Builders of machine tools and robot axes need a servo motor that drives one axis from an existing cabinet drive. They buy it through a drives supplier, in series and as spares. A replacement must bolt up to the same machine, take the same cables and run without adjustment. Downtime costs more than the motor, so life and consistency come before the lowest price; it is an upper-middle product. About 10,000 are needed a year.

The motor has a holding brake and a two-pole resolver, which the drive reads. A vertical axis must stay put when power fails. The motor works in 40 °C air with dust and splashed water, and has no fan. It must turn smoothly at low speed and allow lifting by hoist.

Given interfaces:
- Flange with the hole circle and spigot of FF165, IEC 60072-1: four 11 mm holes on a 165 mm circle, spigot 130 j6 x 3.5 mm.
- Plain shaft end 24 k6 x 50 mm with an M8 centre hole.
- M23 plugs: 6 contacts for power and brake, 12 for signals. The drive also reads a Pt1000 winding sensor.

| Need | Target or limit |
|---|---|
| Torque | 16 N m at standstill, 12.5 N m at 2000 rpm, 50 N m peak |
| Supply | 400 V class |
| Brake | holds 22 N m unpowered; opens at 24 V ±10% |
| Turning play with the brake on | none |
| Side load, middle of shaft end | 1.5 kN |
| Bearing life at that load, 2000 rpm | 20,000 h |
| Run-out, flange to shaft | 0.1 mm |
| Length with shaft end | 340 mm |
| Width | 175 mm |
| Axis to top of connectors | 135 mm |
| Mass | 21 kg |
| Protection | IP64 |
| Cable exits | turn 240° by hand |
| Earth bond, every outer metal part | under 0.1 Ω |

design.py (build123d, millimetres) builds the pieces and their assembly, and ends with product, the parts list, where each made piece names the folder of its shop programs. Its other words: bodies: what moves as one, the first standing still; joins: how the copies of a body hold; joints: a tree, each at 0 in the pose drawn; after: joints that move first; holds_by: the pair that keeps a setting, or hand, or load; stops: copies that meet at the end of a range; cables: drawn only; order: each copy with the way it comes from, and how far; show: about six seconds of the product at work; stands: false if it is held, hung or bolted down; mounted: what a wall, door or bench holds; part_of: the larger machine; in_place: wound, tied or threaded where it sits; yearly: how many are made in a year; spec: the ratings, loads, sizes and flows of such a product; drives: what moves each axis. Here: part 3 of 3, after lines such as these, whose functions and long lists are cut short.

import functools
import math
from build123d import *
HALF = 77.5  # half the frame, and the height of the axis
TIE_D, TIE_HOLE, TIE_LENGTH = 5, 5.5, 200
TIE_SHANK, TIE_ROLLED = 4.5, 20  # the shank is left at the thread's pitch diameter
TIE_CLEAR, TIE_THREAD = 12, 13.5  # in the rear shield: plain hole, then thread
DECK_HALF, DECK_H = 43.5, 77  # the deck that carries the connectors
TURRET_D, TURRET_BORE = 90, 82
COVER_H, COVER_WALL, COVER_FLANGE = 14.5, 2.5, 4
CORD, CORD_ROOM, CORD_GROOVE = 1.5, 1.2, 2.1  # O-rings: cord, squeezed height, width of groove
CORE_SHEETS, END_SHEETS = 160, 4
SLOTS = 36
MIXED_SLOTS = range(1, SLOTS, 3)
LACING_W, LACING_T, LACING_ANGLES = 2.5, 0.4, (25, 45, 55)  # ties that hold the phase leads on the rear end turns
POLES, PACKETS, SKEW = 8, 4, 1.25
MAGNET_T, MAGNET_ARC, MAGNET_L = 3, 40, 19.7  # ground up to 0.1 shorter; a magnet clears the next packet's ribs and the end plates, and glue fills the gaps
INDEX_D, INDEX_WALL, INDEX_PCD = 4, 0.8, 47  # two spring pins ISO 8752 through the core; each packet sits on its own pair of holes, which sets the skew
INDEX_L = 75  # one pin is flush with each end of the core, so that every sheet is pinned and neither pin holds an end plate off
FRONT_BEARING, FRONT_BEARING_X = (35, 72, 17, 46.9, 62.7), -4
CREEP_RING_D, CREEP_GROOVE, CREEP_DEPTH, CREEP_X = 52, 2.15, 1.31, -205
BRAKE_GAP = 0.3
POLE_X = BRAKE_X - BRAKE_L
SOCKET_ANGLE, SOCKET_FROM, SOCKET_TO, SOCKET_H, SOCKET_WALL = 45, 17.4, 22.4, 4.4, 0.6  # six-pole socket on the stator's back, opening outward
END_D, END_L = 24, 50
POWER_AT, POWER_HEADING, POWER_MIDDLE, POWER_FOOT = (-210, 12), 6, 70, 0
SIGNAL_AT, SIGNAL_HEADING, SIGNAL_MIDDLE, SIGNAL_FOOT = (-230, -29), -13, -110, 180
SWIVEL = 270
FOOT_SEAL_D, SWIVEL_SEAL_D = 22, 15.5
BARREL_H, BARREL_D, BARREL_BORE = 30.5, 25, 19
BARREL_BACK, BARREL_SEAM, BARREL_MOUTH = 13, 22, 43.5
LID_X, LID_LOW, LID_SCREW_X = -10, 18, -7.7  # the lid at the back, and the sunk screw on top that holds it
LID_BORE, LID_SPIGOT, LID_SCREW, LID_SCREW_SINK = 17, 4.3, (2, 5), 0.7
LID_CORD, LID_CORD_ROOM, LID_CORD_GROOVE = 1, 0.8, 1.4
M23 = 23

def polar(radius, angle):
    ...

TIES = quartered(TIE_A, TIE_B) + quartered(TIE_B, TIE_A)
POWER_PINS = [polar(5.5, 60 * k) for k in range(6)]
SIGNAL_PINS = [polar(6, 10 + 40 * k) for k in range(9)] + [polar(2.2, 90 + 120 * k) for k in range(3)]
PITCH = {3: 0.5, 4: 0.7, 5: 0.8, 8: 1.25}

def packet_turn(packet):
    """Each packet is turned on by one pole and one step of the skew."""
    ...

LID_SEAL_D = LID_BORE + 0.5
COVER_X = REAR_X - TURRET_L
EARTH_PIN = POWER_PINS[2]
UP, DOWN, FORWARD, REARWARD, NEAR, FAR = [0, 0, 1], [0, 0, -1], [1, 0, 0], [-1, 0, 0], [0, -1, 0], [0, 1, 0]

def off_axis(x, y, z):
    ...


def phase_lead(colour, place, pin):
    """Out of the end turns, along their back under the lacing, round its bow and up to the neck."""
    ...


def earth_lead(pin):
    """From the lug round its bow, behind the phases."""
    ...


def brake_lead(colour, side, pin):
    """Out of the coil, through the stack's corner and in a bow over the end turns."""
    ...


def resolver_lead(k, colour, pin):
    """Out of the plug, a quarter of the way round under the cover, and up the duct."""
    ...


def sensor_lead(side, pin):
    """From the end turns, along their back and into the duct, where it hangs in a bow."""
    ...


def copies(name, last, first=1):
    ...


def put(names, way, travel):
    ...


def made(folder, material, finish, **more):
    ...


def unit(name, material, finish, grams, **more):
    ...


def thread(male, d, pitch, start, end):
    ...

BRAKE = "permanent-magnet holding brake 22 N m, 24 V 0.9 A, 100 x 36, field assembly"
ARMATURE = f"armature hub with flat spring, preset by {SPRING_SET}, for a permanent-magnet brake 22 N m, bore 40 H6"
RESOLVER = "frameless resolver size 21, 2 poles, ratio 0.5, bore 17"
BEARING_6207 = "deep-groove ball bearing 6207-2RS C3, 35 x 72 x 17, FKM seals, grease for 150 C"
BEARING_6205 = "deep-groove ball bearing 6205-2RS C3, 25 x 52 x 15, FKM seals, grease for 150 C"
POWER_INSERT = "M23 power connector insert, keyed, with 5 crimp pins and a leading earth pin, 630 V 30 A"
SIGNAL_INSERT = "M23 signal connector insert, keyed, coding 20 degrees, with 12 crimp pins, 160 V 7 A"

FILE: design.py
ELBOW_THREADS = [thread(True, M23, 1, (BARREL_MOUTH, 0, BARREL_H), (BARREL_MOUTH - 10, 0, BARREL_H)),
                 thread(False, LID_SCREW[0], 0.4, (LID_SCREW_X, 0, BARREL_H + BARREL_D / 2), (LID_SCREW_X, 0, BARREL_H + LID_BORE / 2))]
STACK = copies("End lamination", END_SHEETS) + copies("Stator lamination", CORE_SHEETS) + copies("End lamination", 2 * END_SHEETS, END_SHEETS + 1)
ROTOR_SHEETS = copies("Rotor lamination", CORE_SHEETS)
MAGNETS = copies("Rotor magnet", POLES * PACKETS)
LINERS, WEDGES, SEPARATORS = copies("Slot liner", SLOTS), copies("Slot wedge", SLOTS), copies("Layer separator", len(MIXED_SLOTS))
PAPERS = [[f"Inner phase paper-{k}", f"Outer phase paper-{k}"] for k in (1, 2)]
LACINGS = copies("Lead lacing", len(LACING_ANGLES))
STACK_DOWELS, RING_DOWELS, INDEX_PINS = copies("Stack dowel", 2), copies("Ring dowel", 2), copies("Index pin", 2)
ELBOWS = {1: "Connector elbow-1", 2: "Signal elbow-1"}
BRAKE_FIELD = ["Brake inner pole-1", "Brake magnet-1", "Brake outer pole-1", "Brake coil-1", "Brake lining-1"]
BRAKE_ROTOR = ["Brake hub-1", "Brake spring-1", "Brake armature-1", *copies("Hub rivet", 3), *copies("Armature rivet", 3)]
POWER_PARTS = ["Power insert-1", *copies("Power contact", len(POWER_PINS) - 1), "Earth contact-1"]
SIGNAL_PARTS = ["Signal insert-1", *copies("Signal contact", len(SIGNAL_PINS))]
POWER_WAY, SIGNAL_WAY = [*polar(1, POWER_HEADING), 0], [*polar(1, SIGNAL_HEADING), 0]
POWER_RANGE = [POWER_MIDDLE - POWER_HEADING + side * SWIVEL / 2 for side in (-1, 1)]
SIGNAL_RANGE = [SIGNAL_MIDDLE - SIGNAL_HEADING + side * SWIVEL / 2 for side in (-1, 1)]
LAMINATION_STEEL, CLAMP_STEEL = "electrical steel M400-50A", "structural steel S355"


def bearing_parts(end):
    return [f"{end} bearing inner ring-1", f"{end} bearing outer ring-1", *copies(f"{end} bearing seal", 2)]


def elbow_parts(k):
    return [ELBOWS[k], *[f"{name}-{k}" for name in ("Friction ring", "Swivel seal", "Neck sleeve", "Connector lid", "Lid seal", "Lid screw", "Dust cap")]]


product = {
    "name": "Servo motor 155, 16 N m, with brake and resolver",
    "yearly": 10000,
    "pieces": {
        # the motor is painted once, assembled: outside faces only, with flange face, spigot, dish and shaft masked and bright
        "Front shield": made("front_shield", "aluminium A380", "black paint", inside="aluminium"),
        "Spacer ring": made("spacer_ring", "aluminium A380", "black paint", inside="aluminium"),
        "Rear shield": made("rear_shield", "aluminium A380", "black paint", inside="aluminium",
                            threads=[thread(False, TIE_D, PITCH[TIE_D], (*p, -TIE_CLEAR), (*p, -TIE_CLEAR - TIE_THREAD)) for p in TIES]),
        "Resolver cover": made("resolver_cover", "aluminium A380", "black paint", inside="aluminium"),
        "Tie screw": made("tie_screw", "bolt steel 23MnB4", "blackened steel", threads=[thread(True, TIE_D, PITCH[TIE_D], (0, 0, -TIE_LENGTH), (0, 0, TIE_ROLLED - TIE_LENGTH))]),
        # the sheets are varnished steel, and only the stack's outer edge is black; the stack is made up to length by the sheet
        "Stator lamination": made("stator_lamination", LAMINATION_STEEL, "black paint"),
        "End lamination": made("end_lamination", LAMINATION_STEEL, "black paint"),
        # liners, wedges, separators and papers are class 155 laminate, polyester film faced with aramid paper
        "Slot liner": made("slot_liner", "PET", "white plastic"),
        "Slot wedge": made("slot_wedge", "PET", "white plastic", flexible=True),
        "Layer separator": made("layer_separator", "PET", "white plastic", flexible=True),
        "Inner phase paper": made("inner_phase_paper", "PET", "white plastic"),
        "Outer phase paper": made("outer_phase_paper", "PET", "white plastic"),
        "Shaft": made("shaft", "steel C45", "bright steel"),
        "Rotor lamination": made("rotor_lamination", LAMINATION_STEEL, "steel"),
        "Rotor end plate": made("rotor_end_plate", "aluminium A380", "aluminium"),
        "Bandage ring": made("bandage_ring", "stainless steel 304", "stainless steel"),
        "Clamp ring": made("clamp_ring", CLAMP_STEEL, "zinc steel"),
        "Clamp disc": made("clamp_disc", CLAMP_STEEL, "zinc steel"),
        "Rating plate": made("rating_plate", "PET", "light grey plastic"),
        "Stock label": made("stock_label", "PET", "white plastic"),
        # only wire and tape are bought: the maker winds coils and bandage, and each is drawn as one solid
        "Winding": unit("enamelled copper wire 3 x 0.75, class 155, wound in place, end turns taped, impregnated, 400 V 7.5 A", "copper", "copper", 1850),
        "Lead lacing": unit("glass fibre lacing tape 2.5 x 0.4, tied", "glass fibre tape", "white plastic", 0.1, flexible=True),
        "Stack dowel": unit("slotted spring sleeve DIN 7346 7 x 100, bright", "spring steel", "bright steel", 11),
        "Ring dowel": unit("slotted spring sleeve DIN 7346 7 x 16, bright", "spring steel", "bright steel", 1.7),
        "Index pin": unit(f"slotted spring pin ISO 8752 {INDEX_D} x {INDEX_L}", "spring steel", "bright steel", 4.5),
        "Bandage": unit("glass fibre banding tape in epoxy, wound in place", "glass fibre and epoxy", "#b9b27a plastic", 23),
        "Temperature sensor": unit("Pt1000 winding temperature sensor in sleeve, 3 x 12", "ceramic in PTFE", "white plastic", 0.2),
        "Rotor magnet": unit(f"neodymium arc magnet N40SH, R39 x R42 x {MAGNET_L}, 40 degrees", "neodymium", "nickel", 12.5),
        "Front bearing inner ring": unit(BEARING_6207, "bearing steel 100Cr6", "bright steel", 85),
        "Front bearing outer ring": unit(BEARING_6207, "bearing steel 100Cr6", "bright steel", 197),
        "Front bearing seal": unit(BEARING_6207, "rubber FKM", "#4a6a92 rubber", 4),
        "Rear bearing inner ring": unit(BEARING_6205, "bearing steel 100Cr6", "bright steel", 38),
        "Rear bearing outer ring": unit(BEARING_6205, "bearing steel 100Cr6", "bright steel", 88),
        "Rear bearing seal": unit(BEARING_6205, "rubber FKM", "#4a6a92 rubber", 2),
        "Shaft circlip": unit("shaft circlip DIN 471 35 x 1.5, groove 33 x 1.6", "spring steel", "bright steel", 4, flexible=True),
        "Wave washer": unit("wave spring washer for bearing 6205, 51.6 x 43.5 x 0.6, 100 N", "spring steel", "bright steel", 2.85, flexible=True),
        "Support ring": unit("support ring 35 x 45 x 2.5, hardened, DIN 988 S", "spring steel", "steel", 12.2),
        "Wave washer shim": unit("shim ring 42 x 52 x 0.5, steel, DIN 988", "steel strip, cold rolled", "steel", 2.9),
        "Brake gap shim": unit("shim ring 35 x 45 x 0.5, steel, DIN 988", "steel strip, cold rolled", "steel", 2.4),
        "Circlip shim": unit("shim ring 35 x 45 x 0.3, steel, DIN 988", "steel strip, cold rolled", "steel", 1.5),
        "Bearing clamp shim": unit("shim ring 56 x 72 x 2, steel, DIN 988", "steel strip, cold rolled", "steel", 25),
        "Brake inner pole": unit(BRAKE, "mild steel S235", "zinc steel", 814),
        "Brake magnet": unit(BRAKE, "neodymium", "nickel", 67),
        "Brake outer pole": unit(BRAKE, "mild steel S235", "zinc steel", 362),
        "Brake coil": unit(BRAKE, "copper, potted", "copper", 308),
        "Brake lining": unit(BRAKE, "friction lining", "dark brown plastic", 26),
        "Brake hub": unit(ARMATURE, "steel C45", "zinc steel", 258),
        "Brake spring": unit(ARMATURE, "spring steel", "blackened spring steel", 17, flexible=True),
        "Brake armature": unit(ARMATURE, "mild steel S235", "nitrided grey steel", 173),
        "Hub rivet": unit(ARMATURE, "cold-heading steel C10C", "steel", 1),
        "Armature rivet": unit(ARMATURE, "cold-heading steel C10C", "steel", 1),
        "Resolver stator": unit(RESOLVER, "laminated steel and copper", "steel", 190),
        "Resolver rotor": unit(RESOLVER, "laminated steel and copper", "copper", 95),
        "Resolver socket": unit(RESOLVER, "PA6-GF30 V0", "white plastic", 0.2),
        "Resolver plug": unit("crimp plug, 6 poles, pitch 1.5, keyed, friction lock", "PA6-GF30 V0", "white plastic", 0.3),
        # the two connectors are bought as sets, and put together round their leads
        "Connector foot": unit("M23 connector swivel flange 28 x 28 with stop, 270 degrees", "zinc", "black paint", 18),
        "Connector elbow": unit("M23 angled power connector housing, rotatable, keyed", "zinc", "black paint", 93, threads=ELBOW_THREADS),
        "Signal elbow": unit("M23 angled signal connector housing, rotatable, keyed", "zinc", "black paint", 95, threads=ELBOW_THREADS),
        "Connector lid": unit("lid for an M23 angled connector housing", "zinc", "black paint", 11),
        "Swivel retainer": unit("round wire snap ring 18 x 1 for an M23 swivel", "stainless spring steel 301", "stainless steel", 0.3, flexible=True),
        "Friction ring": unit("tolerance ring 18 x 3 for an M23 swivel, slips at 8 N m", "stainless spring steel 301", "stainless steel", 0.4, flexible=True),
        "Power insert": unit(POWER_INSERT, "PBT-GF30 V0", "orange plastic", 7),
        "Power contact": unit(POWER_INSERT, "brass", "gold", 1),
        "Earth contact": unit(POWER_INSERT, "brass", "gold", 1),
        "Signal insert": unit(SIGNAL_INSERT, "PBT-GF30 V0", "green plastic", 7.5),
        "Signal contact": unit(SIGNAL_INSERT, "brass", "gold", 0.3),
        "Dust cap": unit("M23 protective screw cap", "LDPE", "black plastic", 5, threads=[thread(False, M23, 1, (0, 0, 0), (0, 0, BARREL_MOUTH - BARREL_SEAM - 1))]),
        "Earth lug": unit("crimp ring terminal M4, bare, 0.5-1.5 mm2", "copper, tinned", "tin", 0.56),
        "Earth lock washer": unit("spring lock washer M4, DIN 127 B, 4.1 x 7.6 x 0.9", "zinc steel", "zinc steel", 0.186),
        "Brake lead sleeve": unit("silicone insulating sleeving, bore 6, wall 0.6, cut to length", "silicone", "dark red rubber", 1.9),
        "Sensor lead sleeve": unit("silicone insulating sleeving, bore 4, wall 0.6, cut to length", "silicone", "dark red rubber", 0.07),
        "Neck sleeve": unit("silicone insulating sleeving, bore 12, wall 0.6, cut to length", "silicone", "dark red rubber", 0.65),
        "Cover seal": {"bought": f"ORING {TURRET_BORE}x{CORD}", "material": "rubber FKM"},
        "Bearing O-ring": {"bought": f"ORING {CREEP_RING_D}x{CORD}", "material": "rubber FKM"},
        "Foot seal": {"bought": f"ORING {FOOT_SEAL_D}x{CORD}", "material": "rubber FKM"},
        "Swivel seal": {"bought": f"ORING {SWIVEL_SEAL_D}x{CORD}", "material": "rubber FKM"},
        "Lid seal": {"bought": f"ORING {LID_SEAL_D}x{LID_CORD}", "material": "rubber FKM"},
        # all screws but the earth screw go in with a thread-locking adhesive, which is not drawn
        "Brake screw": {"bought": "ISO4762 M5x16"},
        "Tail screw": {"bought": "ISO4762 M5x12"},
        "Cover screw": {"bought": "ISO4762 M4x12", "finish": "black paint"},
        "Earth screw": {"bought": "ISO4762 M4x8"},
        "Clamp screw": {"bought": "ISO4762 M3x8"},
        "Foot screw": {"bought": "ISO4762 M3x8", "finish": "black paint"},
        "Lid screw": {"bought": f"ISO4026 M{LID_SCREW[0]}x{LID_SCREW[1]}", "finish": "blackened steel"},
    },
    "bodies": {
        "frame": ["Front shield-1"],
        "rotor": ["Shaft-1", *ROTOR_SHEETS, *INDEX_PINS, *MAGNETS, *copies("Rotor end plate", 2), "Bandage-1", *copies("Bandage ring", 2), "Front bearing inner ring-1",
                  "Rear bearing inner ring-1", "Shaft circlip-1", "Circlip shim-1", "Support ring-1", "Brake gap shim-1", "Brake hub-1", "Brake spring-1", *copies("Hub rivet", 3),
                  "Resolver rotor-1", "Clamp disc-1", "Tail screw-1"],
        "armature": ["Brake armature-1", *copies("Armature rivet", 3)],
        "power elbow": elbow_parts(1) + POWER_PARTS,
        "signal elbow": elbow_parts(2) + SIGNAL_PARTS,
    },

    "joins": [
        # each sheet's pegs are pressed into the next sheet, and with the dowels make a rigid pack before it is wound
        # the impregnating resin then bonds pack, insulation, winding and sensor into one
        *[[a, b, "glue"] for a, b in zip(STACK, STACK[1:])],
        *[[c, held, "press"] for c in STACK_DOWELS for held in (STACK[0], STACK[len(STACK) // 2], STACK[-1], "Spacer ring-1", "Rear shield-1")],
        *[[c, held, "press"] for c in RING_DOWELS for held in ("Front shield-1", "Spacer ring-1")],
        *[[c, "Winding-1", "glue"] for c in [*LINERS, *WEDGES, *SEPARATORS, *PAPERS[0], *PAPERS[1], "Temperature sensor-1"]],
        *[[c, "Winding-1", "tie"] for c in LACINGS],
        *[[c, "Stator lamination-1", "glue"] for c in LINERS],
        *[[c, "Shaft-1", "press"] for c in [*ROTOR_SHEETS, *copies("Rotor end plate", 2), "Brake hub-1", "Front bearing inner ring-1", "Rear bearing inner ring-1"]],
        *[[c, ROTOR_SHEETS[CORE_SHEETS // 2], "press"] for c in INDEX_PINS],
        *[[c, ROTOR_SHEETS[(2 * (k // POLES) + 1) * CORE_SHEETS // PACKETS // 2], "glue"] for k, c in enumerate(MAGNETS)],
        *[["Bandage-1", c, "glue"] for c in MAGNETS + copies("Rotor end plate", 2)],
        *[[c, "Bandage-1", "press"] for c in copies("Bandage ring", 2)],
        *[[f"Bandage ring-{k}", f"Rotor end plate-{k}", "glue"] for k in (1, 2)],
        ["Front bearing outer ring-1", "Front shield-1", "press"],
        # the rear bearing slides in its seat as the shaft warms; the squeezed O-ring only keeps it from turning
        *[["Bearing O-ring-1", c, "press"] for c in ("Rear bearing outer ring-1", "Rear shield-1")],
        ["Shaft circlip-1", "Shaft-1", "snap"],
        ["Resolver plug-1", "Resolver socket-1", "press"],
        ["Power insert-1", ELBOWS[1], "snap"],
        ["Signal insert-1", ELBOWS[2], "snap"],
        *[[f"Swivel retainer-{k}", f"Connector foot-{k}", "snap"] for k in ELBOWS],
        *[[f"Neck sleeve-{k}", ELBOWS[k], "press"] for k in ELBOWS],
        ["Brake lead sleeve-1", STACK[len(STACK) // 2], "press"],
        ["Sensor lead sleeve-1", "Rear shield-1", "press"],
        ["Rating plate-1", "Stator lamination-40", "glue"],
        ["Stock label-1", "Stator lamination-4", "glue"],
    ],
    "joints": [
        # the brake's magnets pull the armature on; the coil cancels their field and the flat spring lifts it
        # nothing slides: the armature hangs on that spring, which bends and carries the torque
        {"name": "brake", "type": "slide", "on": "rotor", "moves": "armature", "at": off_axis(POLE_X, 0, 0), "axis": REARWARD, "range": [0, BRAKE_GAP]},
        {"name": "shaft", "type": "hinge", "on": "frame", "moves": "rotor", "at": off_axis(FRONT_BEARING_X, 0, 0), "axis": FORWARD, "after": {"brake": BRAKE_GAP}},
        # each elbow is turned by its plug against the friction ring, 70 N at 115 from the swivel; over part of its range the other one must be turned aside
        {"name": "power swivel", "type": "hinge", "on": "frame", "moves": "power elbow", "at": off_axis(*POWER_AT, DECK_H), "axis": UP, "range": POWER_RANGE,
         "after": {"signal swivel": -100}, "holds_by": ["Friction ring-1", "Connector foot-1"]},
        {"name": "signal swivel", "type": "hinge", "on": "frame", "moves": "signal elbow", "at": off_axis(*SIGNAL_AT, DECK_H), "axis": UP, "range": SIGNAL_RANGE,
         "after": {"power swivel": 60}, "holds_by": ["Friction ring-2", "Connector foot-2"]},
    ],
    "stops": [
        {"joint": "brake", "at": 0, "between": ["Brake armature-1", "Brake outer pole-1"]},
        {"joint": "brake", "at": BRAKE_GAP, "between": ["Brake armature-1", "Brake spring-1"]},
        *[{"joint": "power swivel", "at": end, "between": [ELBOWS[1], "Connector foot-1"]} for end in POWER_RANGE],
        *[{"joint": "signal swivel", "at": end, "between": [ELBOWS[2], "Connector foot-2"]} for end in SIGNAL_RANGE],
    ],
    "drives": [
        # direct drive: 16 N m at standstill, 12.5 N m at 2000 rpm
        {"joint": "shaft", "by": ["Winding-1", "Rotor magnet-1"], "rated": 12.5, "peak": 50, "speed": 12000, "brake": True},
    ],
    # 36 slots, 168 turns a phase in star: 0.68 ohm, 140 V per 1000 rpm cold and 2.14 N m/A warm, so 16 N m at 7.5 A and 52 at 27 A
    # Rails, all from the drive in its cabinet, which also holds the fuses, the overload and overheat trips, the stop circuit and the brake's varistor:
    #   U, V, W   inverter, 400 V class (600 V link), 7.5 A, 27 A peak -> three power contacts -> winding, in star
    #   PE        earth contact -> lug and earth screw in the rear shield -> stack dowels -> every sheet and the spacer ring -> ring dowels -> front shield;
    #             rear shield -> foot on the bare deck -> friction ring -> elbow; each motor is tested at 10 A to under 0.1 ohm
    #   brake     24 V, 0.9 A, poled -> two power contacts -> corner passage of the stack -> brake coil
    #   resolver  excitation 7 V at 10 kHz, sine and cosine -> six signal contacts -> duct -> keyed plug -> resolver stator
    #   sensor    Pt1000 input, 1 mA -> two signal contacts -> rear end turns
    # the star point lies in the end turns, and is not drawn
    "cables": [
        *[phase_lead(colour, place, POWER_PINS[k]) for place, (colour, k) in enumerate((("black", 3), ("grey", 1), ("brown", 0)))],
        earth_lead(EARTH_PIN),
        brake_lead("red", 1, POWER_PINS[5]),
        brake_lead("blue", -1, POWER_PINS[4]),
        *[resolver_lead(k, colour, SIGNAL_PINS[n]) for k, (colour, n) in enumerate((("red", 0), ("black", 1), ("yellow", 9), ("blue", 2), ("orange", 4), ("violet", 3)))],
        sensor_lead(1, SIGNAL_PINS[6]),
        sensor_lead(-1, SIGNAL_PINS[7]),
    ],
    "order": [
        {"group": "stator", "steps": [
            # the sheets are pressed together on a mandrel in the bore, which is drawn once the dowels are in
            {"put": [STACK[0]]},
            *[put(c, REARWARD, 5) for c in STACK[1:]],
            put(STACK_DOWELS, REARWARD, 100),
            put(LINERS, REARWARD, 90),
            {"put": ["Winding-1"], "in_place": "wound"},
            # separators and wedges go into the slots with each phase's coils, and the papers between the phases; the end turns are then formed and taped
            {"put": SEPARATORS + WEDGES, "in_place": "threaded"},
            put(PAPERS[0], FORWARD, 22),
            put(PAPERS[1], REARWARD, 22),
            put("Temperature sensor-1", REARWARD, 15),
            {"put": LACINGS, "in_place": "tied"},
            put("Brake lead sleeve-1", FORWARD, 95),
        ]},
        {"group": "rotor core", "steps": [{"put": [ROTOR_SHEETS[0]]}, *[put(c, REARWARD, 5) for c in ROTOR_SHEETS[1:]], put(INDEX_PINS, REARWARD, 85)]},
        {"group": "rotor", "steps": [
            {"put": ["Shaft-1"]},
            *[put(c, REARWARD, 150) for c in ("Rotor end plate-1", "@rotor core", "Rotor end plate-2")],
            *[put(c, [0, *polar(1, 360 * k / POLES + packet_turn(k // POLES))], 15) for k, c in enumerate(MAGNETS)],
            {"put": ["Bandage-1"], "in_place": "wound"},
            put("Bandage ring-1", FORWARD, 160),
            put("Bandage ring-2", REARWARD, 60),
            # the rotor is balanced here to G2.5, 60 g mm in all, by drilling the lands of both end plates; the holes are not drawn
            put(BRAKE_ROTOR, FORWARD, 135),
            put("Support ring-1", FORWARD, 80),
            put("Brake gap shim-1", FORWARD, 80),  # picked from two depths: pole faces to the bearing's inner ring, and armature to support ring
            put(bearing_parts("Rear"), REARWARD, 50),
        ]},
        {"group": "rear end", "steps": [
            {"put": ["Rear shield-1"]},
            put("Sensor lead sleeve-1", FORWARD, 40),
            put("Earth lug-1", FORWARD, 35),
            put("Earth lock washer-1", FORWARD, 35),
            put("Earth screw-1", FORWARD, 42),
            put("Wave washer shim-1", FORWARD, 35),
            put("Wave washer-1", FORWARD, 35),
            put("Bearing O-ring-1", FORWARD, 25),
        ]},
        {"put": ["Front shield-1"]},
        put(bearing_parts("Front"), REARWARD, 80),
        put("Bearing clamp shim-1", REARWARD, 60),
        put(BRAKE_FIELD, REARWARD, 55),
        put(copies("Brake screw", 4), REARWARD, 65),
        put("@rotor", REARWARD, 130),
        put("Circlip shim-1", FORWARD, 60),
        put("Shaft circlip-1", FORWARD, 60),
        # the armature still lies open: its stroke is read with a dial gauge while the coil is switched
        put(RING_DOWELS, REARWARD, 12),
        # each joint face from here to the rear shield, and each tie screw's head, takes liquid sealant, which is not drawn
        put("Spacer ring-1", REARWARD, 180),
        put("@stator", REARWARD, 170),
        # the leads are threaded through the deck while the rear shield stands 65 off; the dowels take it up before it meets the wave washer
        put("@rear end", REARWARD, 65),
        put(copies("Tie screw", len(TIES)), FORWARD, 205),
        put(["Resolver stator-1", "Resolver socket-1", "Resolver rotor-1"], REARWARD, 30),
        put("Clamp disc-1", REARWARD, 10),
        put("Tail screw-1", REARWARD, 15),
        put("Clamp ring-1", REARWARD, 15),
        put(copies("Clamp screw", 3), REARWARD, 20),
        put(copies("Foot seal", 2), UP, 5),
        put(copies("Connector foot", 2), UP, 5),
        put(copies("Foot screw", 8), UP, 20),
        # the insert snaps in from the mouth; its contacts, listed with it, are clicked in from the back before the lid goes on
        *[step for k, parts, way in ((1, POWER_PARTS, POWER_WAY), (2, SIGNAL_PARTS, SIGNAL_WAY)) for step in (
            {"group": f"connector {k}", "steps": [
                {"put": [ELBOWS[k]]},
                put(f"Swivel seal-{k}", DOWN, 12),
                put(f"Friction ring-{k}", DOWN, 10),
                put(f"Swivel retainer-{k}", DOWN, 6),
                put(f"Neck sleeve-{k}", DOWN, 20),
                put(parts, way, 35),
            ]},
            put(f"@connector {k}", UP, 45),
            *[put(f"{name}-{k}", [-v for v in way], 6) for name in ("Lid seal", "Connector lid")],
            put(f"Lid screw-{k}", UP, 8),
            put(f"Dust cap-{k}", way, 25),
        )],
        put("Resolver plug-1", [0, *polar(1, SOCKET_ANGLE)], 6),
        put("Cover seal-1", REARWARD, 12),
        put("Resolver cover-1", REARWARD, 15),
        put(copies("Cover screw", 4), REARWARD, 25),
        put("Rating plate-1", UP, 5),
        put("Stock label-1", UP, 5),
    ],
    # in use the dust caps are off, and the drive's two cables are plugged on in their place
    "show": [
        {"move": {"power swivel": 84, "signal swivel": -77}, "seconds": 1},
        {"move": {"brake": BRAKE_GAP}, "seconds": 0.3},
        {"move": {"shaft": 1080}, "seconds": 2.2},
        {"move": {"shaft": 0}, "seconds": 1.7},
        {"move": {"brake": 0}, "seconds": 0.3},
        {"move": {"power swivel": 0, "signal swivel": 0}, "seconds": 1},
    ],
    "stands": False,
    "mounted": ["Front shield-1"],
    "part_of": "machine tool or robot axis",
    "spec": {"grams": 18600, "size": [END_L - COVER_X + COVER_H, 2 * HALF, None], "volts": 400, "watts": 2600, "ip": 64,
             "mates": [["Front shield-1", "PCD 165"]],
             "loads": [{"joint": "shaft", "newton_metres": 50}, {"on": "Shaft-1", "newtons": 1500, "way": [0, 0, -1], "at": off_axis(END_L / 2, 0, 0)}]},
}
